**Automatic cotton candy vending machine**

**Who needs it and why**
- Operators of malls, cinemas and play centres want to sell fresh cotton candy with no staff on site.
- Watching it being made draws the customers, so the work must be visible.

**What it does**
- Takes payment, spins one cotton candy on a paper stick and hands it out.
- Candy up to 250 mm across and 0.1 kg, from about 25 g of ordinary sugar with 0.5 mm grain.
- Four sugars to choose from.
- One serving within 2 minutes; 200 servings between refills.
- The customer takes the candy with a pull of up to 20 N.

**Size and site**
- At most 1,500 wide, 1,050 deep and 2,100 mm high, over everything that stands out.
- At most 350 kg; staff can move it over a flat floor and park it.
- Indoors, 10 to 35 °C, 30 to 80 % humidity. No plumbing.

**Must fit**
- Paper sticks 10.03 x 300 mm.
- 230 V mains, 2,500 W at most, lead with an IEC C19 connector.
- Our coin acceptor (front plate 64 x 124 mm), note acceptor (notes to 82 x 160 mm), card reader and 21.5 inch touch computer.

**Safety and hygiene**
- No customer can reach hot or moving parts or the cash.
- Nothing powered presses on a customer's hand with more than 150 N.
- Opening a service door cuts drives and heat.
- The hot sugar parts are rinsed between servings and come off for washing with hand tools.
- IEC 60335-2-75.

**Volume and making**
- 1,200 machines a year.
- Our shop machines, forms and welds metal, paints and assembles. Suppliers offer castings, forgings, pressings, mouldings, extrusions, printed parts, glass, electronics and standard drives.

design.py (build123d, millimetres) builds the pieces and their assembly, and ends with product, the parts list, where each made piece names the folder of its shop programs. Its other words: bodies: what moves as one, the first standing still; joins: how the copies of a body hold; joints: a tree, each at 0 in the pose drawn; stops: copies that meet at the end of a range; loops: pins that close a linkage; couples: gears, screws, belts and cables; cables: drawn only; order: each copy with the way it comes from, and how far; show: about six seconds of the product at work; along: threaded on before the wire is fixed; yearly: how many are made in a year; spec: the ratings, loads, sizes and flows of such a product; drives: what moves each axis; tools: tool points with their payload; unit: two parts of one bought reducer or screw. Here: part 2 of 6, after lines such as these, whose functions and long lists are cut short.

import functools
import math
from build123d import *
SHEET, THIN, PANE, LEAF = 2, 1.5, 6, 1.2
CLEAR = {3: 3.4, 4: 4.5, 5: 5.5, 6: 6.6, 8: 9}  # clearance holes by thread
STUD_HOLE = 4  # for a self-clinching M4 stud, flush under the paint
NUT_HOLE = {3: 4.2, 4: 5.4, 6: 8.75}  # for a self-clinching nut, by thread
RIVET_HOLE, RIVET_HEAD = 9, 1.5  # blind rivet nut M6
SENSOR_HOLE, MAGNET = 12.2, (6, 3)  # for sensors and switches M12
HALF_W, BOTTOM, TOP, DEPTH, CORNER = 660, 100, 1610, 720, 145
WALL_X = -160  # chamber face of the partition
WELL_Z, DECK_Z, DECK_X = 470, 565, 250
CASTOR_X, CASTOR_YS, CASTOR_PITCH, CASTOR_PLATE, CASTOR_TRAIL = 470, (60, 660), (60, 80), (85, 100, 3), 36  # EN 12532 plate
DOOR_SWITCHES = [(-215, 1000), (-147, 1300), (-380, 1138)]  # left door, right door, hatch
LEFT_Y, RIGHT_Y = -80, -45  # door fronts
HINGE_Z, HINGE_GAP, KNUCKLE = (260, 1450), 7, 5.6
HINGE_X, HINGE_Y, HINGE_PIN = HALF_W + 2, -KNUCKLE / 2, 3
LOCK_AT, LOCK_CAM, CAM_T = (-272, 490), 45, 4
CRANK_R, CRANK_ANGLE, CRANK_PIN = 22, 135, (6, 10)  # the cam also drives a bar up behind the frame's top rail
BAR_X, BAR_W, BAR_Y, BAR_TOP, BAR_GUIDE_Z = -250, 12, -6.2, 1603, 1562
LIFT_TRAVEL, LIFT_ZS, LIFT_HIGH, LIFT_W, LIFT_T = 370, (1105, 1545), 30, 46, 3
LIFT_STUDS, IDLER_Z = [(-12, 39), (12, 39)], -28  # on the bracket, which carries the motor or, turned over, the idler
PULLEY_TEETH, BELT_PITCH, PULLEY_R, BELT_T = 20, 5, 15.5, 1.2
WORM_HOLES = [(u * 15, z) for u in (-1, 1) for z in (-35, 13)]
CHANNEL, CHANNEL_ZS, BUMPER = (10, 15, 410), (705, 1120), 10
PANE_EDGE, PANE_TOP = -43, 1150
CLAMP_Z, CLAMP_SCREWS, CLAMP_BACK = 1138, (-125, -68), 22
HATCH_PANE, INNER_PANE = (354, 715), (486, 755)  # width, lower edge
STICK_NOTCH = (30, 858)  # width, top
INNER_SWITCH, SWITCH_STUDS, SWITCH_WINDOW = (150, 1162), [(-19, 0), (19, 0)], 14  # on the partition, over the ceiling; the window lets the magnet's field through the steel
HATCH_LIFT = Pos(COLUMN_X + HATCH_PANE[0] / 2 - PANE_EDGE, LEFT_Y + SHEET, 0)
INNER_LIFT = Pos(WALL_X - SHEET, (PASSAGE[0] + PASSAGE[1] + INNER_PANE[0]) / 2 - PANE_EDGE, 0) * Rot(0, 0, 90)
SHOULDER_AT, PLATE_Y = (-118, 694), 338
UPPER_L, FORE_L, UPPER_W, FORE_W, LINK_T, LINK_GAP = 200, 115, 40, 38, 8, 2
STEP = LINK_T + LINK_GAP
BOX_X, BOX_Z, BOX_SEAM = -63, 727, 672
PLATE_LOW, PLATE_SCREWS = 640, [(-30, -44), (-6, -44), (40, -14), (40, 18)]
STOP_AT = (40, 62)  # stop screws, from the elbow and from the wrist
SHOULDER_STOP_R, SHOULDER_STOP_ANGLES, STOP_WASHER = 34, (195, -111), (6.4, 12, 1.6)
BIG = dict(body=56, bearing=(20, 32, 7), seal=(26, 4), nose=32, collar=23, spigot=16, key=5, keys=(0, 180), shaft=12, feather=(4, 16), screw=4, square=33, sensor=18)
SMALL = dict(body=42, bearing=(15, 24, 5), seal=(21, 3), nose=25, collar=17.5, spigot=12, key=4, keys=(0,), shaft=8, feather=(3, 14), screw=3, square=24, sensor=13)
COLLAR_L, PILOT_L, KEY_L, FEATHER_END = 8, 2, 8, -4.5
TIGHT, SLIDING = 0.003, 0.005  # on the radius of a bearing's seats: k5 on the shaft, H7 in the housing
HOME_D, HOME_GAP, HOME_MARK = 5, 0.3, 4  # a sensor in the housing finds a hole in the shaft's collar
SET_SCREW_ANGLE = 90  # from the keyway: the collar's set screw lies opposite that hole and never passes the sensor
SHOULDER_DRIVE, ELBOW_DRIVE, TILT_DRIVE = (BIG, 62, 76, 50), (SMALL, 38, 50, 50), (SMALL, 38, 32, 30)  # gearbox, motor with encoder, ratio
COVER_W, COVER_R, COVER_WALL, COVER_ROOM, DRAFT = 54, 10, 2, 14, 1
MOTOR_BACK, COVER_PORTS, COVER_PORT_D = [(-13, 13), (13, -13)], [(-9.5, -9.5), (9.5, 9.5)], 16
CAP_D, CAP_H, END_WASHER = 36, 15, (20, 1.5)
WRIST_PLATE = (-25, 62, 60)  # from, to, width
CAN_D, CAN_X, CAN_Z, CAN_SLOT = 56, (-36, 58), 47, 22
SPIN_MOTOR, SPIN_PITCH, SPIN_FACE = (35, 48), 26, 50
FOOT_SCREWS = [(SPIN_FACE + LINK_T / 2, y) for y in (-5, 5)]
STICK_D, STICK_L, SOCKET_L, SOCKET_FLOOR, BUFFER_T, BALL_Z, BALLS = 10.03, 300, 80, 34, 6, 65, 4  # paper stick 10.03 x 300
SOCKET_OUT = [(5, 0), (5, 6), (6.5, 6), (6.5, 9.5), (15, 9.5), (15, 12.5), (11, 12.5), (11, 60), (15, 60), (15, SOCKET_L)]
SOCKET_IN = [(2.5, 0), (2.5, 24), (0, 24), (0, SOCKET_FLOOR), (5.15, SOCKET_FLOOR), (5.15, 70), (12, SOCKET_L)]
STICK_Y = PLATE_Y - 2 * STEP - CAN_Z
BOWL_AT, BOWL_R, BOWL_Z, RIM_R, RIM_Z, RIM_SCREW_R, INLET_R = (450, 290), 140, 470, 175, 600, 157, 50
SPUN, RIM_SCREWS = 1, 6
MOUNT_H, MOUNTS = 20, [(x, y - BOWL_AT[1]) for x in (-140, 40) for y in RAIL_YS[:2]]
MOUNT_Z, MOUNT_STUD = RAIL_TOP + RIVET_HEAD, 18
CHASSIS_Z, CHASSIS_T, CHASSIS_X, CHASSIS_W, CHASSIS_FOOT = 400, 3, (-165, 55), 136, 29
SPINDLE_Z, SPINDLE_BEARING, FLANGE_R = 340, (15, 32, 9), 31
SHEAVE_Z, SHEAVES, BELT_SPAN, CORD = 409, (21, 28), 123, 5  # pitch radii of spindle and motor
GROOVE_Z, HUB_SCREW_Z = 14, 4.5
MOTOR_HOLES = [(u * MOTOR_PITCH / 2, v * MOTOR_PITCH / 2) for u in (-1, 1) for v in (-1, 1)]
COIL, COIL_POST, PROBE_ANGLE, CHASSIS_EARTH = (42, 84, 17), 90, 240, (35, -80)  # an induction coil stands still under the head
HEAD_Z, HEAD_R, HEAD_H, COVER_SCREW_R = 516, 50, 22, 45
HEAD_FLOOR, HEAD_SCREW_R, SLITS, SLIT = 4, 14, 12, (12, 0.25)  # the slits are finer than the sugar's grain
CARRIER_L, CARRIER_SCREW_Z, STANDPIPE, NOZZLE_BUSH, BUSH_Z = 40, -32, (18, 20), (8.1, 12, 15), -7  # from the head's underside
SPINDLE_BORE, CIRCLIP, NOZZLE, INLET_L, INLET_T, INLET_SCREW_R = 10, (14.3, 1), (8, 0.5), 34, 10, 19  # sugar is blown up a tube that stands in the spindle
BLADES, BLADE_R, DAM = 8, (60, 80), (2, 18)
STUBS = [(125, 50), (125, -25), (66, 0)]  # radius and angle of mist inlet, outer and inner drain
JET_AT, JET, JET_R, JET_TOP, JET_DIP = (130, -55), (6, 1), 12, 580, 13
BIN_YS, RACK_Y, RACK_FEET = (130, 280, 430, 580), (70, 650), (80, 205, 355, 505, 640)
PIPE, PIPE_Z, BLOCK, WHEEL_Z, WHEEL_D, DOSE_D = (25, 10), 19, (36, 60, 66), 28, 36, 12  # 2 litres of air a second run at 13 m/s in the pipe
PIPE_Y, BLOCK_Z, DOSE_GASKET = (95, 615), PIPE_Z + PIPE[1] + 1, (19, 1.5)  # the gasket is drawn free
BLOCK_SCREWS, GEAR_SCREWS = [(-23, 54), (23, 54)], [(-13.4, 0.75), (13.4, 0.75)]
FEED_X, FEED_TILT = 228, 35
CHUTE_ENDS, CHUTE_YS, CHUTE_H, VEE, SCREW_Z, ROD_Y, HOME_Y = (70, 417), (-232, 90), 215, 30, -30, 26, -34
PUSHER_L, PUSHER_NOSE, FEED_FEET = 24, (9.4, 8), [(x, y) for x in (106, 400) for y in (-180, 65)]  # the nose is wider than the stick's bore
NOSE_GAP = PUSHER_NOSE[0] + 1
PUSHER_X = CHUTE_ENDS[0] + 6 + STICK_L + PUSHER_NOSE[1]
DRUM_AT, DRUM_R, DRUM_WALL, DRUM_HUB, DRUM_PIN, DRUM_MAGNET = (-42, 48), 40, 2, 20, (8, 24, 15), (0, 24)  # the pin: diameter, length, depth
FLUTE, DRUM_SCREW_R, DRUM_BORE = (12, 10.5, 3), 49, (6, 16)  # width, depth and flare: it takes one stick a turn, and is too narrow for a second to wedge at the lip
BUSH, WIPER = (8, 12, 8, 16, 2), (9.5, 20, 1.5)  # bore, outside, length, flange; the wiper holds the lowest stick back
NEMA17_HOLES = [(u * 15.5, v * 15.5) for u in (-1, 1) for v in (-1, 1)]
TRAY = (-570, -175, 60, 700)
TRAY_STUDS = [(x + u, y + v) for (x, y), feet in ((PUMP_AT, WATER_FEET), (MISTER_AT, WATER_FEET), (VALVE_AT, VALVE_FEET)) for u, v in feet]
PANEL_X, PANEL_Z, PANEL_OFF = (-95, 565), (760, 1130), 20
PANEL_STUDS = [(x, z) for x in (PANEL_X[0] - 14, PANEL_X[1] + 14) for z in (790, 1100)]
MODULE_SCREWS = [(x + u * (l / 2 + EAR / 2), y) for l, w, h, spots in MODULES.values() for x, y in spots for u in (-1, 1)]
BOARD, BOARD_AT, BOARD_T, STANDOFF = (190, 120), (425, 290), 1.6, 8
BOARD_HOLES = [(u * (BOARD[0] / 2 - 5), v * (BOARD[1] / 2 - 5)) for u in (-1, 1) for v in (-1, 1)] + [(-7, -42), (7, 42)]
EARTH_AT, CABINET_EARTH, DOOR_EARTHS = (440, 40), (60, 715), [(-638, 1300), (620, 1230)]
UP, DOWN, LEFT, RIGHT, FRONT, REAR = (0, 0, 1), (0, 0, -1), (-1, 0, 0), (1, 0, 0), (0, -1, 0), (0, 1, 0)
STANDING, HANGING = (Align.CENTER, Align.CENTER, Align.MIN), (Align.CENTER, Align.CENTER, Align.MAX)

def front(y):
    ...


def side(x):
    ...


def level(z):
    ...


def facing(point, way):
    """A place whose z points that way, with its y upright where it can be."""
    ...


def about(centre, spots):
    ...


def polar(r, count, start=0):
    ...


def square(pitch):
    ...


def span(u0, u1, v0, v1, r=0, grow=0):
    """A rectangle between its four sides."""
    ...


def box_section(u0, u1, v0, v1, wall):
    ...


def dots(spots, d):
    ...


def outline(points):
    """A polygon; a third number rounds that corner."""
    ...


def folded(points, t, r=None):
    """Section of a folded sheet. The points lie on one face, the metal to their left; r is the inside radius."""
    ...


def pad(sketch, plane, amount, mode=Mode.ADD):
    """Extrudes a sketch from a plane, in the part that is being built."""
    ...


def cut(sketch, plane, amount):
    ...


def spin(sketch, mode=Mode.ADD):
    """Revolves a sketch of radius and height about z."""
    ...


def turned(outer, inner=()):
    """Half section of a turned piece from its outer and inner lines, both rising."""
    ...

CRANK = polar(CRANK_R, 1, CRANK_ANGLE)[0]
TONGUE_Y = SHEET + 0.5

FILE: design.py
def make_lock_bar():
    """Runs up in front of the frame; its tongue is cranked to lie behind it."""
    (x, z), half = about(LOCK_AT, [CRANK])[0], BAR_W / 2
    with BuildPart() as bar:
        pad(folded([(TONGUE_Y, BAR_TOP), (TONGUE_Y, BAR_GUIDE_Z - 20), (BAR_Y, BAR_GUIDE_Z - 60), (BAR_Y, z - 9)], CAM_T), side(x - 9), BAR_X + half - x + 9)
        edge = outline([(x - 8, z - 8, 7), (x + 8, z - 8, 7), (x + 8, z + 50), (BAR_X + half, z + 160), (BAR_X + half, BAR_TOP, 4), (BAR_X - half, BAR_TOP, 4), (BAR_X - half, z + 170), (x - 8, z + 50)])
        pad(edge - dots([(x, z)], CRANK_PIN[0] + 0.3), front(-10), -20, Mode.INTERSECT)
    return bar.part


def make_bar_guide():
    half = BAR_W / 2
    with BuildPart() as guide:
        edge = outline([(BAR_X - 50, LEFT_Y + SHEET), (BAR_X + half + 5, LEFT_Y + SHEET), (BAR_X + half + 5, TONGUE_Y + 12, 4), (BAR_X - half - 8, TONGUE_Y + 12, 4)])
        pad(edge - span(BAR_X - half, BAR_X + half, TONGUE_Y, TONGUE_Y + CAM_T, grow=0.3), level(BAR_GUIDE_Z), CAM_T)
    return guide.part


# ---- Lifts
def make_guide_channel():
    with BuildPart() as channel:
        pad(span(0, CHANNEL[1], 0, CHANNEL[0]) - span(THIN, CHANNEL[1], THIN, CHANNEL[0] - THIN), level(0), CHANNEL[2])
    return channel.part


def channels(lift, pane, zs=CHANNEL_ZS):
    edges = [Pos(PANE_EDGE - pane[0] - 2, 0, 0), Pos(PANE_EDGE + 2, CHANNEL[0], 0) * Rot(0, 0, 180)]
    return [lift * Pos(0, 0, z) * edge for z in zs for edge in edges]


def bumpers(lift, pane):
    return [place * Pos(THIN, THIN, 0) for place in channels(lift, pane, (pane[1] - BUMPER, PANE_TOP + LIFT_TRAVEL))]


def make_bumper():
    with BuildPart() as block:
        Box(CHANNEL[1] - THIN, CHANNEL[0] - 2 * THIN, BUMPER, align=Align.MIN)
    return block.part


def lift_pane(width, low, opening):
    with BuildPart() as pane:
        pad(span(PANE_EDGE - width, PANE_EDGE, low, PANE_TOP, 3) - dots([(x, CLAMP_Z) for x in CLAMP_SCREWS], 3) - opening, front(2), -PANE)
    return pane.part


def make_hatch():
    return lift_pane(*HATCH_PANE, dots(about((-HATCH_LIFT.position.X, 0), DOOR_SWITCHES[2:]), MAGNET[0] + 0.1))


def make_inner_door():
    """Its notch shuts over the stick: the candy stands in the bay, and the arm stays behind the wall. The tab on top holds the switch's magnet."""
    x, (w, top) = STICK_Y - INNER_LIFT.position.Y, STICK_NOTCH
    u, z = INNER_SWITCH[0] - INNER_LIFT.position.Y, INNER_SWITCH[1]
    with BuildPart() as door:
        add(lift_pane(*INNER_PANE, span(x - w / 2, x + w / 2, INNER_PANE[1] - 20, top, 6)))
        pad(outline([(u - 30, PANE_TOP - 1), (u + 30, PANE_TOP - 1), (u + 12, z + 6, 3), (u - 12, z + 6, 3)]), front(2), -PANE)
        cut(dots([(u, z)], MAGNET[0] + 0.1), front(2), -PANE)
    return door.part


def make_hatch_edge():
    with BuildPart() as strip:
        pad(span(2, 2 + PANE, HATCH_PANE[1] - 8, HATCH_PANE[1], 1), side(PANE_EDGE - CHANNEL[1]), 2 * CHANNEL[1] - HATCH_PANE[0])
    return strip.part


def make_lift_bracket():
    web = LIFT_HIGH - LIFT_T
    with BuildPart() as bracket:
        pad(folded([(0, 48), (0, 24), (web, 24), (web, -42)], LIFT_T), side(-LIFT_W / 2), LIFT_W)
        cut(dots(LIFT_STUDS, CLEAR[4]), front(0), -LIFT_T)
        cut(dots(WORM_HOLES, CLEAR[4]) + dots([(0, 0)], 14), front(web), -LIFT_T)
        with BuildSketch(front(web)):  # the idler slides here to tighten the belt
            with Locations((0, IDLER_Z)):
                SlotOverall(14, CLEAR[6], rotation=90)
        extrude(amount=-LIFT_T, mode=Mode.SUBTRACT)
    return bracket.part


def make_belt_clamp():
    """Reaches over the channel; the belt is pushed sideways into its slit, where four of its teeth lie in grooves."""
    face, back, x, tail = 2 + PANE, CLAMP_BACK, -PULLEY_R, CLAMP_SCREWS[0] - 9
    with BuildPart() as clamp:
        pad(outline([(tail, face), (-59, face), (-59, 11.5), (-26, 11.5), (-26, 6), (x + 7, 6), (x + 7, back), (tail, back)]), level(CLAMP_Z - 11), 22)
        cut(span(x - BELT_T - 0.15, x, 0, 16.5), level(CLAMP_Z - 11), 22)
        with BuildSketch(front(0)):
            with Locations((x, CLAMP_Z)):
                with GridLocations(0, BELT_PITCH, 1, 4):
                    Rectangle(2.5, 2.7)
        extrude(amount=-16.5, mode=Mode.SUBTRACT)
        cut(dots([(u, CLAMP_Z) for u in CLAMP_SCREWS], CLEAR[3]), front(0), -back)
    return clamp.part


# ---- Arm
def housing_length(j):
    return 1 + 2 * j["bearing"][2] + COLLAR_L + PILOT_L


def collar_z(j):
    return -1 - j["bearing"][2] - COLLAR_L / 2


def housing_lines(j):
    back, body, nose, seat, seal, top = -housing_length(j), j["body"] / 2, j["nose"] / 2 - 0.02, j["bearing"][1] / 2 + SLIDING, j["seal"][0] / 2, LINK_T - 0.2
    return ([(body - 0.5, back), (body, back + 0.5), (body, 0), (nose, 0), (nose, top - 0.4), (nose - 0.4, top)],
            [(seat + 0.4, back), (seat, back + 0.4), (seat, -1), (seal, -1), (seal, top - 0.4), (seal + 0.4, top)])


def joint_housing(j):
    with BuildPart() as housing:
        spin(turned(*housing_lines(j)))
        cut(dots(square(j["square"]), CLEAR[j["screw"]]), level(0), -housing_length(j))
        cut(dots([(0, collar_z(j))], HOME_D), front(0), j["body"])
    return housing.part


def make_shoulder_housing():
    return joint_housing(BIG)


def make_joint_housing():
    return joint_housing(SMALL)


SHAFT_END = STEP + LINK_T - 0.2


def shaft_lines(j):
    back, r, collar, spigot, bore, z = PILOT_L - housing_length(j), j["bearing"][0] / 2 + TIGHT, j["collar"] / 2, j["spigot"] / 2 - 0.01, j["shaft"] / 2, collar_z(j)
    return ([(r - 0.4, back), (r, back + 0.4), (r, z - COLLAR_L / 2), (collar, z - COLLAR_L / 2), (collar, z + COLLAR_L / 2), (r, z + COLLAR_L / 2),
             (r, STEP - 0.5), (r - 0.5, STEP), (spigot, STEP), (spigot, SHAFT_END - 0.4), (spigot - 0.4, SHAFT_END)],
            [(bore + 0.4, back), (bore, back + 0.4), (bore, -1), (0, -1), (0, SHAFT_END - 11), (2, SHAFT_END - 11), (2, SHAFT_END)])


def key_seat(j):
    """Open at the shaft's end; its round end lies beyond the key."""
    half, low = j["key"] / 2, SHAFT_END - KEY_L
    return dots([(0, low)], j["key"]) + span(-half, half, low, SHAFT_END + 1)


def key_floor(j):
    return j["spigot"] / 2 - 0.6 * j["key"]


def feather_floor(j):
    return j["shaft"] / 2 - 0.6 * j["feather"][0]


def feather_reach(j):
    return feather_floor(j) + j["feather"][0] + 0.2


def feather_outline(j):
    """The key in the gearbox's shaft."""
    w, length = j["feather"]
    top, low = FEATHER_END - w / 2, FEATHER_END - length + w / 2
    return dots([(0, top), (0, low)], w) + span(-w / 2, w / 2, low, top)


RUN_OUT_Z = FEATHER_END + 1


def joint_shaft(j):
    """Hollow for the gearbox's shaft; the keyway in its bore runs out in a cross hole, and a set screw square to it takes up the play."""
    w = j["feather"][0]
    with BuildPart() as shaft:
        spin(turned(*shaft_lines(j)))
        for angle in j["keys"]:
            cut(key_seat(j), Plane(Rot(0, 0, angle) * side(key_floor(j)).location), 2 * j["key"])
        cut(span(0, feather_reach(j), -w / 2, w / 2), level(RUN_OUT_Z), -housing_length(j))
        cut(dots([(0, RUN_OUT_Z)], w + 0.5), side(0), j["collar"])
        cut(dots([(0, collar_z(j))], 4), Plane(Rot(0, 0, SET_SCREW_ANGLE) * side(0).location), j["collar"])
        cut(dots([(0, collar_z(j))], HOME_MARK), front(0), j["collar"])
    return shaft.part


def make_shoulder_shaft():
    return joint_shaft(BIG)


def make_joint_shaft():
    return joint_shaft(SMALL)


def keyway_reach(j):
    return key_floor(j) + j["key"] + 0.2


def keyed_bore(j):
    """Bore and DIN 6885 keyways."""
    return dots([(0, 0)], j["spigot"]) + [Rot(0, 0, angle) * span(0, keyway_reach(j), -j["key"] / 2, j["key"] / 2) for angle in j["keys"]]


SINK = {3: 6.72, 4: 8.96}  # ISO 10642 heads


def sink(spots, thread, plane):
    with Locations(plane):
        with Locations(*spots):
            CounterSinkHole(CLEAR[thread] / 2, SINK[thread] / 2, LINK_T, 90)


def shoulder_outline():
    x, z = SHOULDER_AT
    return span(WALL_X + 1 - x, BOX_X - x, PLATE_LOW - z, BOX_Z - z, 3)


SHOULDER_STOPS = [polar(SHOULDER_STOP_R, 1, angle)[0] for angle in SHOULDER_STOP_ANGLES]


def make_shoulder_plate():
    with BuildPart() as plate:
        pad(shoulder_outline() - dots([(0, 0)], BIG["nose"]) - dots(SHOULDER_STOPS, 6), level(0), LINK_T)
        sink(square(BIG["square"]) + PLATE_SCREWS, 4, level(LINK_T))
    return plate.part


def link_outline(length, width):
    return dots([(0, 0)], width) + outline([(0, -width / 2), (length + width / 2, -width / 2, 6), (length + width / 2, width / 2, 6), (0, width / 2)])


def link(length, width, j, stop):
    with BuildPart() as bar:
        pad(link_outline(length, width) - keyed_bore(j) - dots([(length, 0)], SMALL["nose"]) - dots([(length - stop, 0)], 4), level(0), LINK_T)
        sink(about((length, 0), square(SMALL["square"])), 3, level(LINK_T))
    return bar.part


def make_upper_link():
    return link(UPPER_L, UPPER_W, BIG, STOP_AT[0])


def make_forearm():
    return link(FORE_L, FORE_W, SMALL, STOP_AT[1])


def wrist_outline():
    x0, x1, w = WRIST_PLATE
    return outline([(x0, -w / 2, 24), (x1, -w / 2, 3), (x1, w / 2, 3), (x0, w / 2, 24)])


def make_wrist_plate():
    with BuildPart() as plate:
        pad(wrist_outline() - keyed_bore(SMALL), level(0), LINK_T)
        with Locations(*[facing((x, y, 0), DOWN) for x, y in FOOT_SCREWS]):
            CounterSinkHole(CLEAR[3] / 2, SINK[3] / 2, LINK_T, 90)
    return plate.part


FOOT_DROP, FOOT_TAP = CAN_Z - STEP - LINK_T, 11
NOSE_BEARING = (10, 22, 6)


def motor_wall_outline():
    half = CAN_SLOT / 2 - 1
    with BuildSketch() as s:
        Circle(CAN_D / 2 - COVER_WALL - 0.4)
        add(span(-half, half, -FOOT_DROP, 0))
        fillet(s.vertices().group_by(Axis.Y)[1], 3.5)
    return s.sketch


def make_motor_wall():
    with BuildPart() as wall:
        pad(motor_wall_outline() - dots([(0, 0)], NOSE_BEARING[1]) - dots(square(SPIN_PITCH), CLEAR[3]), level(0), LINK_T)
        cut(dots([(y, LINK_T / 2) for x, y in FOOT_SCREWS], 3), front(-FOOT_DROP), -FOOT_TAP)
    return wall.part


def make_can_lid():
    with BuildPart() as lid:
        pad(dots([(0, 0)], CAN_D) - dots([(0, 0)], 19) - dots(square(SPIN_PITCH), CLEAR[3]), level(0), 3)
    return lid.part


def make_socket():
    with BuildPart() as socket:
        spin(turned(SOCKET_OUT, SOCKET_IN))
        cut(dots([(0, 17)], 4), side(0), 15)
        for x, y in polar(1, BALLS):
            cut(dots([(0, 0)], 4), Plane(facing((0, 0, BALL_Z), (x, y, 0))), 15)
    return socket.part


def drafted(sketch, z0, z1, mode=Mode.ADD):
    """A wall that narrows by the mould's draft on its way from z0 to z1."""
    extrude(level(z0).location * sketch, amount=abs(z1 - z0), dir=(0, 0, math.copysign(1, z1 - z0)), taper=DRAFT, mode=mode)


# Mouldings stand on their mouth at z = 0. Each has a skin, which the cavity forms, and a room, which the core forms.
def cover_length(drive):
    return housing_length(drive[0]) + drive[1] + drive[2] - 0.5 + COVER_ROOM + COVER_WALL


def cover_skin(drive):
    with BuildPart() as skin:
        drafted(span(-COVER_W / 2, COVER_W / 2, -COVER_W / 2, COVER_W / 2, COVER_R), 0, cover_length(drive))
        fillet(skin.edges().group_by(Axis.Z)[-1], 4)
    return skin.part


def motor_cover(drive):
    floor = cover_length(drive) - COVER_WALL
    with BuildPart() as room:
        drafted(span(-COVER_W / 2, COVER_W / 2, -COVER_W / 2, COVER_W / 2, COVER_R, -COVER_WALL), 0, floor)
        fillet(room.edges().group_by(Axis.Z)[-1], 2)
    with BuildPart() as cover:
        add(cover_skin(drive))
        add(room.part, mode=Mode.SUBTRACT)
        with Locations(*[(x, y, floor) for x, y in MOTOR_BACK]):  # bosses that seat on the motor
            Cone(3.3, 3.5, COVER_ROOM, align=HANGING)
        with Locations(*[(x, y, floor + COVER_WALL) for x, y in MOTOR_BACK]):
            Cone(CLEAR[3] / 2 + 0.2, CLEAR[3] / 2, COVER_ROOM + COVER_WALL, align=HANGING, mode=Mode.SUBTRACT)
        cut(dots(COVER_PORTS, COVER_PORT_D), level(floor), COVER_WALL)
    return cover.part


def make_elbow_cover():
    return motor_cover(ELBOW_DRIVE)


def make_wrist_cover():
    return motor_cover(TILT_DRIVE)


def make_cover_gasket():
    with BuildPart() as gasket:
        pad(span(-COVER_W / 2, COVER_W / 2, -COVER_W / 2, COVER_W / 2, COVER_R, -COVER_WALL - 0.1) - dots([(0, 0)], SMALL["body"] + 0.4), level(0), 4)
    return gasket.part


CAP_SEAT, CAP_SLEEVE = 12.2, (6, 11)  # the screw's head bears on a steel sleeve, and only keeps the cap on


def cap_skin():
    r = CAP_D / 2
    with BuildPart() as skin:
        spin(outline([(0, CAP_SEAT), (0, 0), (r, 0), (r - 0.4, CAP_H, 3), (4.8, CAP_H, 0.5), (4.6, CAP_SEAT, 0.5)]))
    return skin.part


def make_joint_cap():
    r, seat = CAP_D / 2 - COVER_WALL, END_WASHER[1] - 0.3
    with BuildPart() as cap:
        add(cap_skin())
        spin(outline([(0, 0), (r, 0), (r - 0.35, CAP_H - COVER_WALL, 1), (6.6, CAP_H - COVER_WALL, 0.6), (6.5, CAP_SEAT - COVER_WALL, 0.6), (4.6, CAP_SEAT - COVER_WALL, 0.6),
                      (4.45, seat), (3.2, seat), (3.1, CAP_SEAT), (0, CAP_SEAT)]), Mode.SUBTRACT)
    return cap.part


CAN_L, CAN_SEAT = CAN_X[1] - CAN_X[0], LINK_T + SPIN_MOTOR[1]
CAN_SCREWS = [(x, y) for x, y in square(SPIN_PITCH) if y > 0]
CAN_PORT = (-12, -6)
SLOT_L, SHUT_OFF = CAN_X[1] + 12, 4  # the slot passes the motor wall's foot and the wrist's end screw; its edges lean for the mould


def can_slot():
    mouth = CAN_SLOT / 2 + 1.5
    top = mouth - SLOT_L * math.tan(math.radians(SHUT_OFF))
    return outline([(-mouth, 0), (mouth, 0), (top, SLOT_L, 3), (-top, SLOT_L, 3)])


def can_dome(wall):
    r = CAN_D / 2 - wall
    top = r - CAN_L * math.tan(math.radians(DRAFT))
    return outline([(0, 0), (r, 0), (top, CAN_L - wall, top - 5), (0, CAN_L - wall)])


def can_skin():
    with BuildPart() as skin:
        spin(can_dome(0))
        with Locations(*[(x, y, CAN_SEAT + COVER_WALL) for x, y in CAN_SCREWS]):  # wells for the screws
            Cone(3.1, 3.5, 40, align=STANDING, mode=Mode.SUBTRACT)
    return skin.part


def make_spin_can():
    with BuildPart() as room:
        spin(can_dome(COVER_WALL))
        with Locations(*[(x, y, CAN_SEAT) for x, y in CAN_SCREWS]):
            Cone(4.6, 5, 40, align=STANDING, mode=Mode.SUBTRACT)
        cut(span(-30, 30, -30, 30), level(CAN_L - 1), 9)
    with BuildPart() as can:
        add(can_skin())
        add(room.part, mode=Mode.SUBTRACT)
        cut(dots(CAN_SCREWS, CLEAR[3]), level(CAN_SEAT), COVER_WALL)
        cut(can_slot(), front(-20), 10)
        with Locations((*CAN_PORT, CAN_L - 20)):
            Cone(4.2, 3.8, 20, align=STANDING, mode=Mode.SUBTRACT)
    return can.part


# ---- Spinner
COIL_SCREWS, COIL_LEADS, PROBE_AT = polar(FLANGE_R, 3, 60), [(35, -8), (35, 8)], polar(FLANGE_R, 1, PROBE_ANGLE)[0]


def make_chassis():
    foot, top, w = MOUNT_Z + MOUNT_H, CHASSIS_Z - CHASSIS_T, CHASSIS_W
    with BuildPart() as chassis:
        pad(folded([(-w - CHASSIS_FOOT, foot), (-w, foot), (-w, top), (w, top), (w, foot), (w + CHASSIS_FOOT, foot)], CHASSIS_T), side(CHASSIS_X[0]), CHASSIS_X[1] - CHASSIS_X[0])
        cut(dots(MOUNTS, CLEAR[6]), level(foot), CHASSIS_T)
        holes = dots([(0, 0)], 44.3) + dots([(-BELT_SPAN, 0)], 38.4) + dots([CHASSIS_EARTH], STUD_HOLE)
        cut(holes + dots(about((-BELT_SPAN, 0), MOTOR_HOLES) + COIL_SCREWS, CLEAR[4]), level(top), CHASSIS_T)
    return chassis.part


SPINDLE_SPAN = CHASSIS_Z + 6 - SPINDLE_Z
BARREL_OUT = [(21.5, 0), (22, 0.5), (22, SPINDLE_SPAN - 6), (36.5, SPINDLE_SPAN - 6), (36.5, SPINDLE_SPAN - 0.5), (36, SPINDLE_SPAN)]
BARREL_R = SPINDLE_BEARING[1] / 2 + SLIDING
BARREL_IN = [(16.4, 0), (BARREL_R, 0.4), (BARREL_R, 9), (14, 9), (14, SPINDLE_SPAN - 9), (BARREL_R, SPINDLE_SPAN - 9), (BARREL_R, SPINDLE_SPAN - 0.4), (16.4, SPINDLE_SPAN)]


def make_spindle_housing():
    with BuildPart() as housing:
        spin(turned(BARREL_OUT, BARREL_IN))
        cut(dots(COIL_SCREWS, CLEAR[4]), level(SPINDLE_SPAN), -6)
        cut(dots(polar(INLET_SCREW_R, 3), 3), level(0), 9)
    return housing.part


SPINDLE_L = HEAD_Z + BUSH_Z - 0.5 - SPINDLE_Z  # ends short of the standpipe's foot
CIRCLIP_GROOVE = [(7.5 + TIGHT, -1.1), (CIRCLIP[0] / 2, -1.1), (CIRCLIP[0] / 2, 0), (7.5 + TIGHT, 0)]  # DIN 471
RELIEF = [(7.5 + TIGHT, 10), (7.35, 10), (7.35, SPINDLE_SPAN - 10), (7.5 + TIGHT, SPINDLE_SPAN - 10)]  # between the bearings' seats
SPINDLE_OUT = [(7, -4), (7.5 + TIGHT, -3.5), *CIRCLIP_GROOVE, *RELIEF, (7.5 + TIGHT, SPINDLE_SPAN), (9.5, SPINDLE_SPAN), (9.5, SHEAVE_Z - SPINDLE_Z), (7.48, SHEAVE_Z - SPINDLE_Z), (7.48, SPINDLE_L - 0.5), (7, SPINDLE_L)]
SPINDLE_IN = [(SPINDLE_BORE / 2 + 0.5, -4), (SPINDLE_BORE / 2, -3.5), (SPINDLE_BORE / 2, SPINDLE_L - 0.5), (SPINDLE_BORE / 2 + 0.5, SPINDLE_L)]
SPINDLE_FLATS, FLAT_R = {0: (SHEAVE_Z + HUB_SCREW_Z + 1, HEAD_Z + CARRIER_SCREW_Z), 90: (HEAD_Z + CARRIER_SCREW_Z,)}, 6.5  # heights, by angle


def make_spindle():
    with BuildPart() as shaft:
        spin(turned(SPINDLE_OUT, SPINDLE_IN))
        for angle, heights in SPINDLE_FLATS.items():
            for z in heights:
                cut(span(-8, 8, z - 4, z + 4), Plane(Rot(0, 0, angle) * Pos(0, 0, -SPINDLE_Z) * side(FLAT_R).location), 2)
    return shaft.part


def sheave_lines(pitch, bore):
    r = pitch + 1.5
    return ([(13.5, 0), (14, 0.5), (14, 9), (r, 9), (r, GROOVE_Z - 3.2), (pitch - 3.2, GROOVE_Z - 1.5), (pitch - 3.2, GROOVE_Z + 1.5), (r, GROOVE_Z + 3.2), (r, 19)],
            [(bore / 2 + 0.4, 0), (bore / 2, 0.4), (bore / 2, 18.6), (bore / 2 + 0.4, 19)])


def sheave(pitch, bore):
    with BuildPart() as pulley:
        spin(turned(*sheave_lines(pitch, bore)))
        cut(dots([(0, HUB_SCREW_Z)], 4), side(0), 14)
    return pulley.part


def make_spindle_pulley():
    return sheave(SHEAVES[0], 15)


def make_motor_pulley():
    return sheave(SHEAVES[1], 8)


CARRIER_TOP = -3  # the standpipe's flange lies between carrier and head
CARRIER_OUT = [(12.5, -CARRIER_L), (13, 0.5 - CARRIER_L), (13, CARRIER_TOP - 12), (19, CARRIER_TOP - 12), (19, CARRIER_TOP)]
CARRIER_IN = [(7.9, -CARRIER_L), (7.5, 0.4 - CARRIER_L), (7.5, CARRIER_TOP - 0.4), (7.9, CARRIER_TOP)]
STANDPIPE_OUT = [(7.2, BUSH_Z), (7.48, BUSH_Z + 0.3), (7.48, CARRIER_TOP), (19, CARRIER_TOP), (19, 0), (STANDPIPE[0] / 2 - 0.02, 0), (STANDPIPE[0] / 2 - 0.02, STANDPIPE[1] - 1), (STANDPIPE[0] / 2 - 1, STANDPIPE[1])]
STANDPIPE_IN = [(NOZZLE_BUSH[1] / 2, BUSH_Z), (NOZZLE_BUSH[1] / 2, BUSH_Z + NOZZLE_BUSH[2]),
                (4.5, BUSH_Z + NOZZLE_BUSH[2]), (4.5, STANDPIPE[1] - 3), (0, STANDPIPE[1] - 3), (0, STANDPIPE[1])]
HEAD_SCREWS, HEAD_TAP, OUTLET_Z, OUTLET_D = polar(HEAD_SCREW_R, 3, 30), 10, 13, 7


def make_head_carrier():
    """Its bore centres both the spindle and the standpipe's foot."""
    with BuildPart() as carrier:
        spin(turned(CARRIER_OUT, CARRIER_IN))
        cut(dots(HEAD_SCREWS, 4), level(CARRIER_TOP), -HEAD_TAP)
        for angle in SPINDLE_FLATS:
            cut(dots([(0, CARRIER_SCREW_Z)], 4), Plane(Rot(0, 0, angle) * side(0).location), 15)
    return carrier.part


def make_standpipe():
    """Centres the head, and throws the sugar out well above the melt. The head's screws hold it, so it comes off for washing."""
    with BuildPart() as pipe:
        spin(turned(STANDPIPE_OUT, STANDPIPE_IN))
        cut(dots(HEAD_SCREWS, CLEAR[4]), level(0), CARRIER_TOP)
        cut(dots([(0, OUTLET_Z)], OUTLET_D), side(-STANDPIPE[0]), 2 * STANDPIPE[0])
    return pipe.part


HEAD_OUT = [(HEAD_R, 0), (HEAD_R, HEAD_H)]
HEAD_IN = [(STANDPIPE[0] / 2 + 0.4, 0), (STANDPIPE[0] / 2, 0.4), (STANDPIPE[0] / 2, HEAD_FLOOR), (37, HEAD_FLOOR), (41, HEAD_FLOOR + 4), (41, HEAD_H)]
SLIT_START = 180 / SLITS


def make_spinner_head():
    """A cup of magnetic stainless steel with no wire to it: three screws free it for washing."""
    with BuildPart() as head:
        spin(turned(HEAD_OUT, HEAD_IN))
        cut(dots(HEAD_SCREWS, CLEAR[4]), level(0), HEAD_FLOOR)
        cut(dots(polar(COVER_SCREW_R, 3, 60), 3), level(HEAD_H), -10)
        with BuildSketch(level(HEAD_H)):
            with PolarLocations(COVER_SCREW_R, SLITS, SLIT_START):
                Rectangle(14, SLIT[0])
        extrude(amount=-SLIT[1], mode=Mode.SUBTRACT)
    return head.part


COVER_OUT = [(HEAD_R, 0), (HEAD_R, 3), (41, 3), (21, 11)]
COVER_IN = [(40, 0), (20, 8), (20, 11)]  # the air leaves by its mouth, and the rinse water enters


def make_head_cover():
    with BuildPart() as cover:
        spin(turned(COVER_OUT, COVER_IN))
        cut(dots(polar(COVER_SCREW_R, 3, 60), CLEAR[3]), level(0), 3)
    return cover.part


def make_impeller():
    """Its ring also sheds drips outside the bowl's dam."""
    root, tip = BLADE_R
    with BuildPart() as blade:
        pad(folded([(-6, -17), (-6, 0), (12, 0)][::-1], THIN), side(root + 3), tip - root - 3)
        pad(span(HEAD_R, root + 3, -3, 12), level(0), -THIN)
    with BuildPart() as impeller:
        pad(dots([(0, 0)], 2 * root) - dots([(0, 0)], COIL[1] + 6), level(0), -THIN)
        with PolarLocations(0, BLADES, 20):
            add(blade.part)
    return impeller.part


# Spun pieces: the face on the mandrel, from the centre hole outward
BOWL_LINE = [(INLET_R, SPUN), (BOWL_R - SPUN, SPUN), (BOWL_R - SPUN, RIM_Z - SPUN - BOWL_Z), (RIM_SCREW_R + 10, RIM_Z - SPUN - BOWL_Z)]
RIM_LINE = [(BOWL_R - 2, SPUN), (RIM_R - SPUN, SPUN), (RIM_R - SPUN, RIM_Z - DECK_Z - 0.5)]
GUIDE_LINE = [(78, SPUN), (92, SPUN), (106, 56), (113, 60)]
SPUN_R = 4
STUB_D, STUB_L = 12, 30
BOWL_PORTS, JET_PORT = [polar(r, 1, angle)[0] for r, angle in STUBS], polar(JET_AT[0], 1, JET_AT[1])[0]


def make_bowl():
    with BuildPart() as bowl:
        spin(folded(BOWL_LINE[::-1], SPUN, SPUN_R))
        cut(dots(BOWL_PORTS, STUB_D + 0.1) + dots([JET_PORT], JET[0] + 0.1), level(0), SPUN)
        cut(dots(polar(RIM_SCREW_R, RIM_SCREWS), CLEAR[4]), level(BOWL_LINE[-1][1]), -SPUN)
    return bowl.part


def make_bowl_rim():
    with BuildPart() as rim:
        spin(folded(RIM_LINE[::-1], SPUN, SPUN_R))
        cut(dots(polar(RIM_SCREW_R, RIM_SCREWS), CLEAR[4]), level(0), SPUN)
    return rim.part


def make_air_guide():
    with BuildPart() as guide:
        spin(folded(GUIDE_LINE[::-1], SPUN, SPUN_R))
    return guide.part


def make_bowl_dam():
    """Keeps water and syrup out of the air inlet."""
    return ring(2 * INLET_R, 2 * (INLET_R + DAM[0]), DAM[1])


JET_RISE, JET_TIP = JET_TOP - JET_R - BOWL_Z + STUB_L / 2, 13


def make_rinse_jet():
    """Reaches over the air guide and aims into the head's mouth."""
    with BuildPart() as jet:
        with BuildLine(Plane.XZ) as path:
            Line((0, 0), (0, JET_RISE))
            bend = CenterArc((-JET_R, JET_RISE), JET_R, 0, 90 + JET_DIP)
            PolarLine(bend @ 1, JET_TIP, 180 + JET_DIP)
        with BuildSketch():
            Circle(JET[0] / 2)
            Circle(JET[0] / 2 - JET[1], mode=Mode.SUBTRACT)
        sweep(path=path.wire())
    return jet.part


INLET_OUT = [(STUB_D / 2 - 0.5, -INLET_L), (STUB_D / 2, 0.5 - INLET_L), (STUB_D / 2, -INLET_T), (24, -INLET_T), (24, 2)]
INLET_IN = [(NOZZLE[0] / 2, -INLET_L), (NOZZLE[0] / 2, -6), (14, -6), (14, 0), (22.03, 0), (22.03, 2)]
NOZZLE_L = INLET_L + SPINDLE_L + NOZZLE_BUSH[2]
WEEP_HOLES = polar(11, 2, 90)


def make_sugar_inlet():
    """Centred on the spindle housing's foot; holds the nozzle and takes the hose. Whatever passes the bush drops out of two weep holes."""
    with BuildPart() as inlet:
        spin(turned(INLET_OUT, INLET_IN))
        cut(dots(polar(INLET_SCREW_R, 3), CLEAR[3]) + dots(WEEP_HOLES, 5), level(0), -INLET_T)
    return inlet.part


def make_sugar_nozzle():
    return ring(NOZZLE[0] - 2 * NOZZLE[1], NOZZLE[0], NOZZLE_L)


def make_hose_stub():
    return ring(STUB_D - 2, STUB_D, STUB_L)


# ---- Sugar feed
def make_sugar_rack():
    x = -BLOCK[0] / 2
    with BuildPart() as rack:
        pad(folded([(x - 36, 0), (x, 0), (x, BLOCK_Z + BLOCK[2])], SHEET), front(RACK_Y[0]), RACK_Y[0] - RACK_Y[1])
        cut(dots([(-42, y) for y in RACK_FEET], CLEAR[4]), level(0), SHEET)
        for y in BIN_YS:
            axis = (y, BLOCK_Z + WHEEL_Z)
            cut(dots([axis], 12.3) + dots(about(axis, GEAR_SCREWS), CLEAR[3]) + dots(about((y, BLOCK_Z), BLOCK_SCREWS), CLEAR[4]), side(x), -SHEET)
    return rack.part


def make_sugar_pipe():
    w, h = PIPE
    with BuildPart() as pipe:
        pad(box_section(-w / 2, w / 2, 0, h, THIN), front(PIPE_Y[0] + THIN), PIPE_Y[0] - PIPE_Y[1] + 2 * THIN)
        cut(dots([(0, y) for y in BIN_YS], DOSE_D), level(h), -THIN)
    return pipe.part


def make_pipe_cap():
    """Shuts an end of the pipe round its stub, and ties it to the rack."""
    with BuildPart() as cap:
        pad(span(-BLOCK[0] / 2, BLOCK[0] / 2, -3, PIPE[1] + 3, 2) - dots([(0, PIPE[1] / 2)], 9), front(0), -THIN)
    return cap.part


NECK = (26, 10)


def make_metering_block():
    w, l, h = BLOCK
    with BuildPart() as block:
        Box(w, l, h, align=STANDING)
        cut(dots([(0, WHEEL_Z)], WHEEL_D), side(-w / 2), w - 6)
        cut(dots(BLOCK_SCREWS, 4), side(-w / 2), 12)
        cut(dots([(0, 0)], DOSE_D), level(0), h)
        cut(dots([(0, 0)], NECK[0]), level(h), -NECK[1])
    return block.part


WHEEL_OUT = [(WHEEL_D / 2 - 0.7, 0), (WHEEL_D / 2 - 0.2, 0.5), (WHEEL_D / 2 - 0.2, 23), (WHEEL_D / 2 - 0.7, 23.5)]
WHEEL_IN = [(3, 0), (3, 23.5)]
POCKETS, POCKET_DEEP, POCKET_Z = 4, 6, 12


def make_metering_wheel():
    with BuildPart() as wheel:
        spin(turned(WHEEL_OUT, WHEEL_IN))
        for x, y in polar(WHEEL_D / 2, POCKETS, 45):  # each pocket carries 0.5 g of sugar
            cut(dots([(0, 0)], DOSE_D), Plane(facing((x, y, POCKET_Z), (x, y, 0))), -POCKET_DEEP)
        cut(dots([(0, 6)], 4), front(0), -WHEEL_D / 2)
    return wheel.part


# ---- Stick magazine
APEX = -STICK_D / 2 / math.sin(math.radians(VEE))


def vee(y):
    return (y, APEX + abs(y) / math.tan(math.radians(VEE)))


FRONT_LIP, REAR_LIP = (DRUM_AT[0] - DRUM_R - 1.5, DRUM_AT[1] + 1), (DRUM_AT[0], DRUM_AT[1] + DRUM_R + 2.5)  # the hopper's flanks rise from the drum at 45 degrees
FRONT_KNEE = (CHUTE_YS[0] + 7, sum(FRONT_LIP) - CHUTE_YS[0] - 7)


def rear_flank(z):
    return (REAR_LIP[0] + z - REAR_LIP[1], z)


def magazine_wall(points):
    with BuildPart() as wall:
        pad(folded(points, THIN), side(CHUTE_ENDS[0] + SHEET), CHUTE_ENDS[1] - CHUTE_ENDS[0] - SHEET)
    return wall.part


def make_magazine_side():
    return magazine_wall([FRONT_LIP, FRONT_KNEE, (FRONT_KNEE[0], CHUTE_H)])


def make_magazine_back():
    """Its lower edge holds back all sticks but the one in the drum's flute."""
    return magazine_wall([rear_flank(CHUTE_H), REAR_LIP])


def groove_wall(points, gap):
    """Behind the stick's tail a gap lets the pusher's nose in."""
    with BuildPart() as wall:
        add(magazine_wall(points))
        cut(folded(gap, THIN), side(PUSHER_X - PUSHER_NOSE[1] - 1), 2 * PUSHER_NOSE[1] + 2)
    return wall.part


def make_groove_front():
    return groove_wall([vee(-2.2), vee(-12)], [vee(-1), vee(-NOSE_GAP / 2)])


def make_groove_back():
    return groove_wall([(16, 80), vee(16), vee(2.2)], [vee(NOSE_GAP / 2), vee(1)])

def on_chute(x, z):
    c, s = math.cos(math.radians(FEED_TILT)), math.sin(math.radians(FEED_TILT))
    return (x * c - z * s, x * s + z * c)


def magazine_end(x, leg, holes):
    """A plate across the sticks, folded down to a foot on the ceiling."""
    with BuildPart() as end:
        pad(folded([on_chute(x, CHUTE_H), *leg, (leg[-1][0] + 34, 0)], SHEET), front(CHUTE_YS[0]), CHUTE_YS[0] - CHUTE_YS[1])
        cut(holes + dots([(ROD_Y, SCREW_Z)], CLEAR[4]), Plane(Rot(0, -FEED_TILT, 0) * side(x).location), SHEET)
        cut(dots([p for p in FEED_FEET if 0 < p[0] - leg[-1][0] < 34], NUT_HOLE[4]), level(0), SHEET)
    return end.part


def make_magazine_mouth():
    """Coated with PTFE, as the sticks' ends slide down it."""
    x = CHUTE_ENDS[0]
    return magazine_end(x, [(x / math.cos(math.radians(FEED_TILT)), 0)], dots([(0, 0)], 12.2) + dots([(0, SCREW_Z), DRUM_AT], BUSH[1]))


DRUM_SCREWS = polar(DRUM_SCREW_R, 3, 30)


def make_magazine_stand():
    knee = on_chute(CHUTE_ENDS[1], -65)
    for_pusher = dots([(0, SCREW_Z)], 22.2) + dots(about((0, SCREW_Z), NEMA17_HOLES), CLEAR[3]) + dots([(HOME_Y, SCREW_Z)], SENSOR_HOLE)
    for_drum = dots([DRUM_AT], 2 * DRUM_R + 2) + dots(about(DRUM_AT, DRUM_SCREWS), NUT_HOLE[4])
    return magazine_end(CHUTE_ENDS[1], [knee, (knee[0], 0)], for_pusher + for_drum)


def make_drum_plate():
    with BuildPart() as plate:
        pad(dots([(0, 0)], 2 * DRUM_SCREW_R + 14), level(0), SHEET)
        cut(dots([(0, 0)], 12.3) + dots(GEAR_SCREWS, CLEAR[3]) + dots(DRUM_SCREWS, CLEAR[4]) + dots([DRUM_MAGNET], SENSOR_HOLE), level(0), SHEET)
    return plate.part


DRUM_OFF, DRUM_SCREW_Z = 8, 7  # its end from the motor's face; the set screw from that end
DRUM_L = CHUTE_ENDS[1] - CHUTE_ENDS[0] + SHEET - DRUM_OFF - BUSH[4] - 0.2


def drum_section():
    """Extruded: a rim with one flute, three spokes, a hub, and a boss for the magnet."""
    w, depth, flare = FLUTE
    flute = outline([(-w / 2, -DRUM_R - 2), (-w / 2, depth - DRUM_R, 2), (w / 2, depth - DRUM_R, 2), (w / 2 + 1.4 * flare, -DRUM_R - 2)])
    ribs = dots([(0, 0)], DRUM_HUB) + dots([DRUM_MAGNET], MAGNET[0] + 2 * DRUM_WALL) + [Rot(0, 0, 120 * k) * span(-DRUM_WALL / 2, DRUM_WALL / 2, 0, DRUM_R) for k in range(3)]
    rooms = dots([(0, 0)], 2 * (DRUM_R - DRUM_WALL)) - offset(flute, DRUM_WALL) - ribs
    return dots([(0, 0)], 2 * DRUM_R) - flute - rooms - dots([(0, 0)], DRUM_BORE[0] - 1) - dots([DRUM_MAGNET], MAGNET[0] + 0.1)


def make_stick_drum():
    section = drum_section()
    with BuildPart() as drum:
        pad(section, level(0), DRUM_L)
        cut(dots([(0, 0)], DRUM_PIN[0]), level(DRUM_L), -DRUM_PIN[2] - 1)
        cut(dots([(0, 0)], DRUM_BORE[0]), level(0), DRUM_BORE[1])
        cut(dots([(0, DRUM_SCREW_Z)], 4), side(0), DRUM_HUB)
        cut(dots([(0, DRUM_SCREW_Z)], 5), side(DRUM_HUB), DRUM_R)  # for the key
    return drum.part


ROD_L, ROD_TAP = CHUTE_ENDS[1] - CHUTE_ENDS[0] - SHEET, 9


def make_guide_rod():
    with BuildPart() as rod:
        Cylinder(4, ROD_L, align=STANDING)
        cut(dots([(0, 0)], 4), level(0), ROD_TAP)
        cut(dots([(0, 0)], 4), level(ROD_L), -ROD_TAP)
    return rod.part


NUT_SCREWS = [(0, SCREW_Z - 8), (0, SCREW_Z + 8)]


def make_pusher():
    """Its fin runs in the groove's slot; the nose drives the stick's tail out through the wiper."""
    with BuildPart() as pusher:
        pad(span(HOME_Y - 7, ROD_Y + 10, SCREW_Z - 15, SCREW_Z + 15, 4), side(0), PUSHER_L)
        pad(outline([(0, SCREW_Z + 14), (PUSHER_L, SCREW_Z + 14), (PUSHER_L, -7), (8, 2), (0, 2)]), front(-1.5), -3)
        pad(dots([(0, 0)], PUSHER_NOSE[0]), side(-PUSHER_NOSE[1]), 2 * PUSHER_NOSE[1])
        cut(dots([(HOME_Y, SCREW_Z)], MAGNET[0] + 0.2), side(PUSHER_L), -MAGNET[1])
        cut(dots([(0, SCREW_Z)], 10.6) + dots([(ROD_Y, SCREW_Z)], 8.5), side(0), PUSHER_L)
        cut(dots(NUT_SCREWS, 2.3), side(PUSHER_L), -12)
    return pusher.part


# ---- Water and electrics
def make_water_tray():
    """Its walls meet edge to edge at the corners, which are welded tight."""
    x0, x1, y0, y1 = TRAY
    meet = SHEET + 0.1
    with BuildPart() as tray:
        pad(folded([(x0, 40), (x0, 0), (x1, 0), (x1, 40)], SHEET), front(y0 + 2 * SHEET), y0 - y1 + 4 * SHEET)
        pad(folded([(y0, 40), (y0, 0), (y1, 0), (y1, 40)], SHEET), side(x0 + 2 * SHEET), x1 - x0 - 4 * SHEET)
        for x, y in ((x0, y0), (x1 - SHEET, y1 - SHEET)):
            pad(span(y0 + meet, y1 - meet, 2 * SHEET + 0.5, 40), side(x), SHEET)
            pad(span(x0 + meet, x1 - meet, 2 * SHEET + 0.5, 40), front(y), -SHEET)
        cut(dots(TRAY_STUDS, STUD_HOLE), level(0), SHEET)
    return tray.part


def make_electrical_plate():
    w, h = PANEL_X[1] - PANEL_X[0], PANEL_Z[1] - PANEL_Z[0]
    with BuildPart() as plate:
        pad(folded([(-26, -PANEL_OFF), (0, -PANEL_OFF), (0, -SHEET), (w, -SHEET), (w, -PANEL_OFF), (w + 26, -PANEL_OFF)], SHEET), front(0), -h)
        cut(dots(MODULE_SCREWS, NUT_HOLE[4]) + dots([EARTH_AT], STUD_HOLE) + dots(about(BOARD_AT, BOARD_HOLES), NUT_HOLE[3]), level(0), -SHEET)
        cut(dots([(PANEL_X[1] - x, z - PANEL_Z[0]) for x, z in PANEL_STUDS], CLEAR[4]), level(-PANEL_OFF), SHEET)
    return plate.part


def make_control_board():
    with BuildPart() as board:
        pad(span(-BOARD[0] / 2, BOARD[0] / 2, -BOARD[1] / 2, BOARD[1] / 2) - dots(BOARD_HOLES, 3.2), level(0), BOARD_T)
    return board.part


# ---- Standard parts
@functools.cache
def ring(bore, d, length):
    with BuildPart() as part:
        Cylinder(d / 2, length, align=STANDING)
        if bore:
            Hole(bore / 2)
    return part.part


def hexagon(af):
    with BuildSketch() as s:
        RegularPolygon(af / 2, 6, major_radius=False)
    return s.sketch


@functools.cache
def button(d, length):
    """ISO 7380."""
    head, high, key = {3: (5.7, 1.65, 2), 4: (7.6, 2.2, 2.5), 6: (10.5, 3.3, 4)}[d]
    with BuildPart() as screw:
        spin(turned([(d / 2, -length), (d / 2, 0), (head / 2, 0), (head / 2, 0.2 * high), (0.39 * head, 0.7 * high), (0.25 * head, high)]))
        cut(hexagon(key), level(high), -0.6 * high)
    return screw.part


@functools.cache
def cap_screw(d, length):
    """ISO 4762."""
    head, key = {3: (5.5, 2.5), 4: (7, 3), 6: (10, 5)}[d]
    with BuildPart() as screw:
        spin(turned([(d / 2, -length), (d / 2, 0), (head / 2, 0), (head / 2, d)]))
        cut(hexagon(key), level(d), -d / 2)
    return screw.part


@functools.cache
def sunk(d, length):
    """ISO 10642."""
    with BuildPart() as screw:
        spin(turned([(d / 2, -length), (d / 2, (d - SINK[d]) / 2), (SINK[d] / 2, 0)]))
        cut(hexagon(d / 2 + 0.5), level(0), -0.4 * d)
    return screw.part


@functools.cache
def grub(d, length):
    """ISO 4026."""
    with BuildPart() as screw:
        Cylinder(d / 2, length, align=HANGING)
        cut(hexagon(d / 2), level(0), -d / 2.5)
    return screw.part


def make_castor_bolt():
    with BuildPart() as bolt:
        pad(hexagon(13), level(0), 5.3)
        Cylinder(4, 16, align=HANGING)
    return bolt.part


def make_nut_screw():
    with BuildPart() as screw:
        spin(turned([(1.45, -13), (1.45, 0), (2.8, 0), (2.8, 1.4), (1.6, 2.4)]))
    return screw.part


@functools.cache
def flange_nut(d):
    af, flange, high = {4: (7, 10, 4.5), 6: (10, 14.2, 6)}[d]
    with BuildPart() as nut:
        Cylinder(flange / 2, 1, align=STANDING)
        pad(hexagon(af), level(0), high)
        Hole(d / 2)
    return nut.part


def make_lock_nut():
    """ISO 10511 M4."""
    with BuildPart() as nut:
        pad(hexagon(7), level(0), 3.2)
        Cylinder(3.2, 5, align=STANDING)
        Hole(2)
    return nut.part


@functools.cache
def clinch_nut(d):
    body, high = {3: (6.3, 1.5), 4: (7.9, 2), 6: (11, 4)}[d]
    with BuildPart() as nut:
        spin(turned([(NUT_HOLE[d] / 2, -0.9), (NUT_HOLE[d] / 2, 0), (body / 2, 0), (body / 2, high)], [(d / 2, -0.9), (d / 2, high)]))
    return nut.part


def make_rivet_nut():
    """M6, as set in the rail's wall."""
    with BuildPart() as nut:
        spin(turned([(RIVET_HOLE / 2, -14), (RIVET_HOLE / 2, 0), (6.5, 0), (6.5, RIVET_HEAD)], [(3, -14), (3, -7.5), (3.6, -7.5), (3.6, RIVET_HEAD)]))
    return nut.part


@functools.cache
def race(bearing, outer):
    bore, d, width = bearing
    split = bore + 0.32 * (d - bore)
    return ring(split + 0.1, d, width) if outer else ring(bore, split, width)


def make_circlip():
    """DIN 471, sprung into its groove; it thins toward its lugs."""
    inner, back, lug, wide, gap, hole = CIRCLIP[0] / 2, 2.2, 3.6, 3.4, 3.3, 1.7
    across, hanging = (gap + wide) / 2, (Align.CENTER, Align.MAX)
    with BuildPart() as clip:
        with BuildSketch() as s:
            add(dots([(0, 0.2 * back)], 2 * inner + 1.6 * back))
            with Locations((-across, -0.6 * inner), (across, -0.6 * inner)):
                Rectangle(wide, inner + lug, align=hanging)
            Circle(inner + lug, mode=Mode.INTERSECT)
            Circle(inner, mode=Mode.SUBTRACT)
            Rectangle(gap, inner + 2 * lug, align=hanging, mode=Mode.SUBTRACT)
            fillet(s.vertices(), 0.15 * back)
            add(dots([(x, -math.sqrt((inner + lug - hole) ** 2 - across ** 2)) for x in (-across, across)], hole), mode=Mode.SUBTRACT)
        extrude(amount=CIRCLIP[1])
    return clip.part


def parallel_key(j):
    with BuildPart() as key:
        pad(span(-j["key"] / 2, j["key"] / 2, SHAFT_END - KEY_L, SHAFT_END), side(key_floor(j)), j["key"])
    return key.part


def grommet(bore, hole, wall, lip=3, t=1.5):
    """The panel reaches from z = 0 down to -wall."""
    with BuildPart() as part:
        with Locations((0, 0, t / 2), (0, 0, -wall - t / 2)):
            Cylinder(hole / 2 + lip, t)
        fillet(part.edges(), 0.4 * t)
        Cylinder(hole / 2, wall, align=HANGING)
        Hole(bore / 2)
        fillet([e for e in part.edges().filter_by(GeomType.CIRCLE) if abs(e.radius - bore / 2) < 0.01], 0.2 * t)
    return part.part


def panel_part(d, inside, head, high, bore=0):
    """A round part that seats with its head on a panel at z = 0."""
    with BuildPart() as part:
        spin(turned([(d / 2, -inside), (d / 2, 0), (head / 2, 0), (head / 2, high - 0.5), (head / 2 - 0.5, high)], [(bore / 2, -inside), (bore / 2, high)]))
    return part.part


def make_gland():
    with BuildPart() as gland:
        spin(turned([(10, -8), (10, 3), (9.5, 3), (9.5, 5), (10.5, 5), (10.5, 22), (9, 25)], [(6, -8), (6, 25)]))
        pad(hexagon(22) - dots([(0, 0)], 12), level(0), 3.5)
    return gland.part


def standoff(d, length):
    af, stud, deep = {3: (5.5, 5, 6), 4: (7, 6, 10)}[d]
    with BuildPart() as post:
        pad(hexagon(af), level(0), length)
        Cylinder(d / 2, stud, align=HANGING)
        cut(dots([(0, 0)], d), level(length), -deep)
    return post.part


def make_crank_pin():
    """Shoulder screw ISO 7379, from its shoulder."""
    d, length = CRANK_PIN
    with BuildPart() as screw:
        spin(turned([(2.5, -9.5), (2.5, 0), (d / 2, 0), (d / 2, length), (5, length), (5, length + 4.5)]))
        cut(hexagon(3), level(length + 4.5), -2.4)
    return screw.part


def make_hinge_pin():
    """Its lower end is peened over once the door hangs."""
    r, length = HINGE_PIN / 2, HINGE_Z[1] - HINGE_Z[0]
    with BuildPart() as pin:
        spin(turned([(r, -length - 1.2), (2.2, -length - 0.6), (2.2, -length), (r, -length), (r, 0), (2, 0), (2, 1.5), (r, 2)]))
    return pin.part


def make_panel_lock():
    """Only its key turns the screw; the sleeve round it spins free."""
    with BuildPart() as lock:
        spin(turned([(3, -12), (3, 0), (9, 0), (9, 15), (8, 16)]))
        cut(dots([(0, 0)], 10) - dots([(0, 0)], 7.5), level(16), -7)
    return lock.part


def make_ball_plunger():
    with BuildPart() as plunger:
        Cylinder(2, 9, align=HANGING)
        with Locations((0, 0, -8.6)):
            Sphere(1.2)
    return plunger.part


# ---- Bought units
CASTOR_WHEEL = (75, 30)
CASTOR_AXLE = (-CASTOR_TRAIL, CASTOR_WHEEL[0] / 2 - BOTTOM)


def make_castor_fork():
    (w, l, t), (y, z) = CASTOR_PLATE, CASTOR_AXLE
    with BuildPart() as fork:
        pad(span(-w / 2, w / 2, -l / 2, l / 2, 7.5) - dots([(u * CASTOR_PITCH[0] / 2, v * CASTOR_PITCH[1] / 2) for u, v in square(2)], CLEAR[8]), level(0), -t)
        Cylinder(32, 14, align=HANGING)
        for x in (-22.5, 20):
            pad(outline([(24, -12), (-24, -12), (y - 18, -20), (y - 12, z - 12, 9), (y + 12, z - 12, 9)]), side(x), 2.5)
        pad(span(-20, 20, -24, 24), level(-11.5), -2.5)
        pad(dots([CASTOR_AXLE], 10), side(-28), 56)
        pad(outline([(y - 10, -19), (y - 10, -22), (y - 56, -30), (y - 56, -27)]), side(-20), 40)  # brake pedal
    return fork.part


def make_castor_wheel():
    r, half = CASTOR_WHEEL[0] / 2, CASTOR_WHEEL[1] / 2
    with BuildPart() as wheel:
        spin(outline([(5.1, -19.8), (11, -19.8), (11, -7), (28, -7), (28, -half), (r, -half, 4), (r, half, 4), (28, half), (28, 7), (11, 7), (11, 19.8), (5.1, 19.8)]))
    return wheel.part
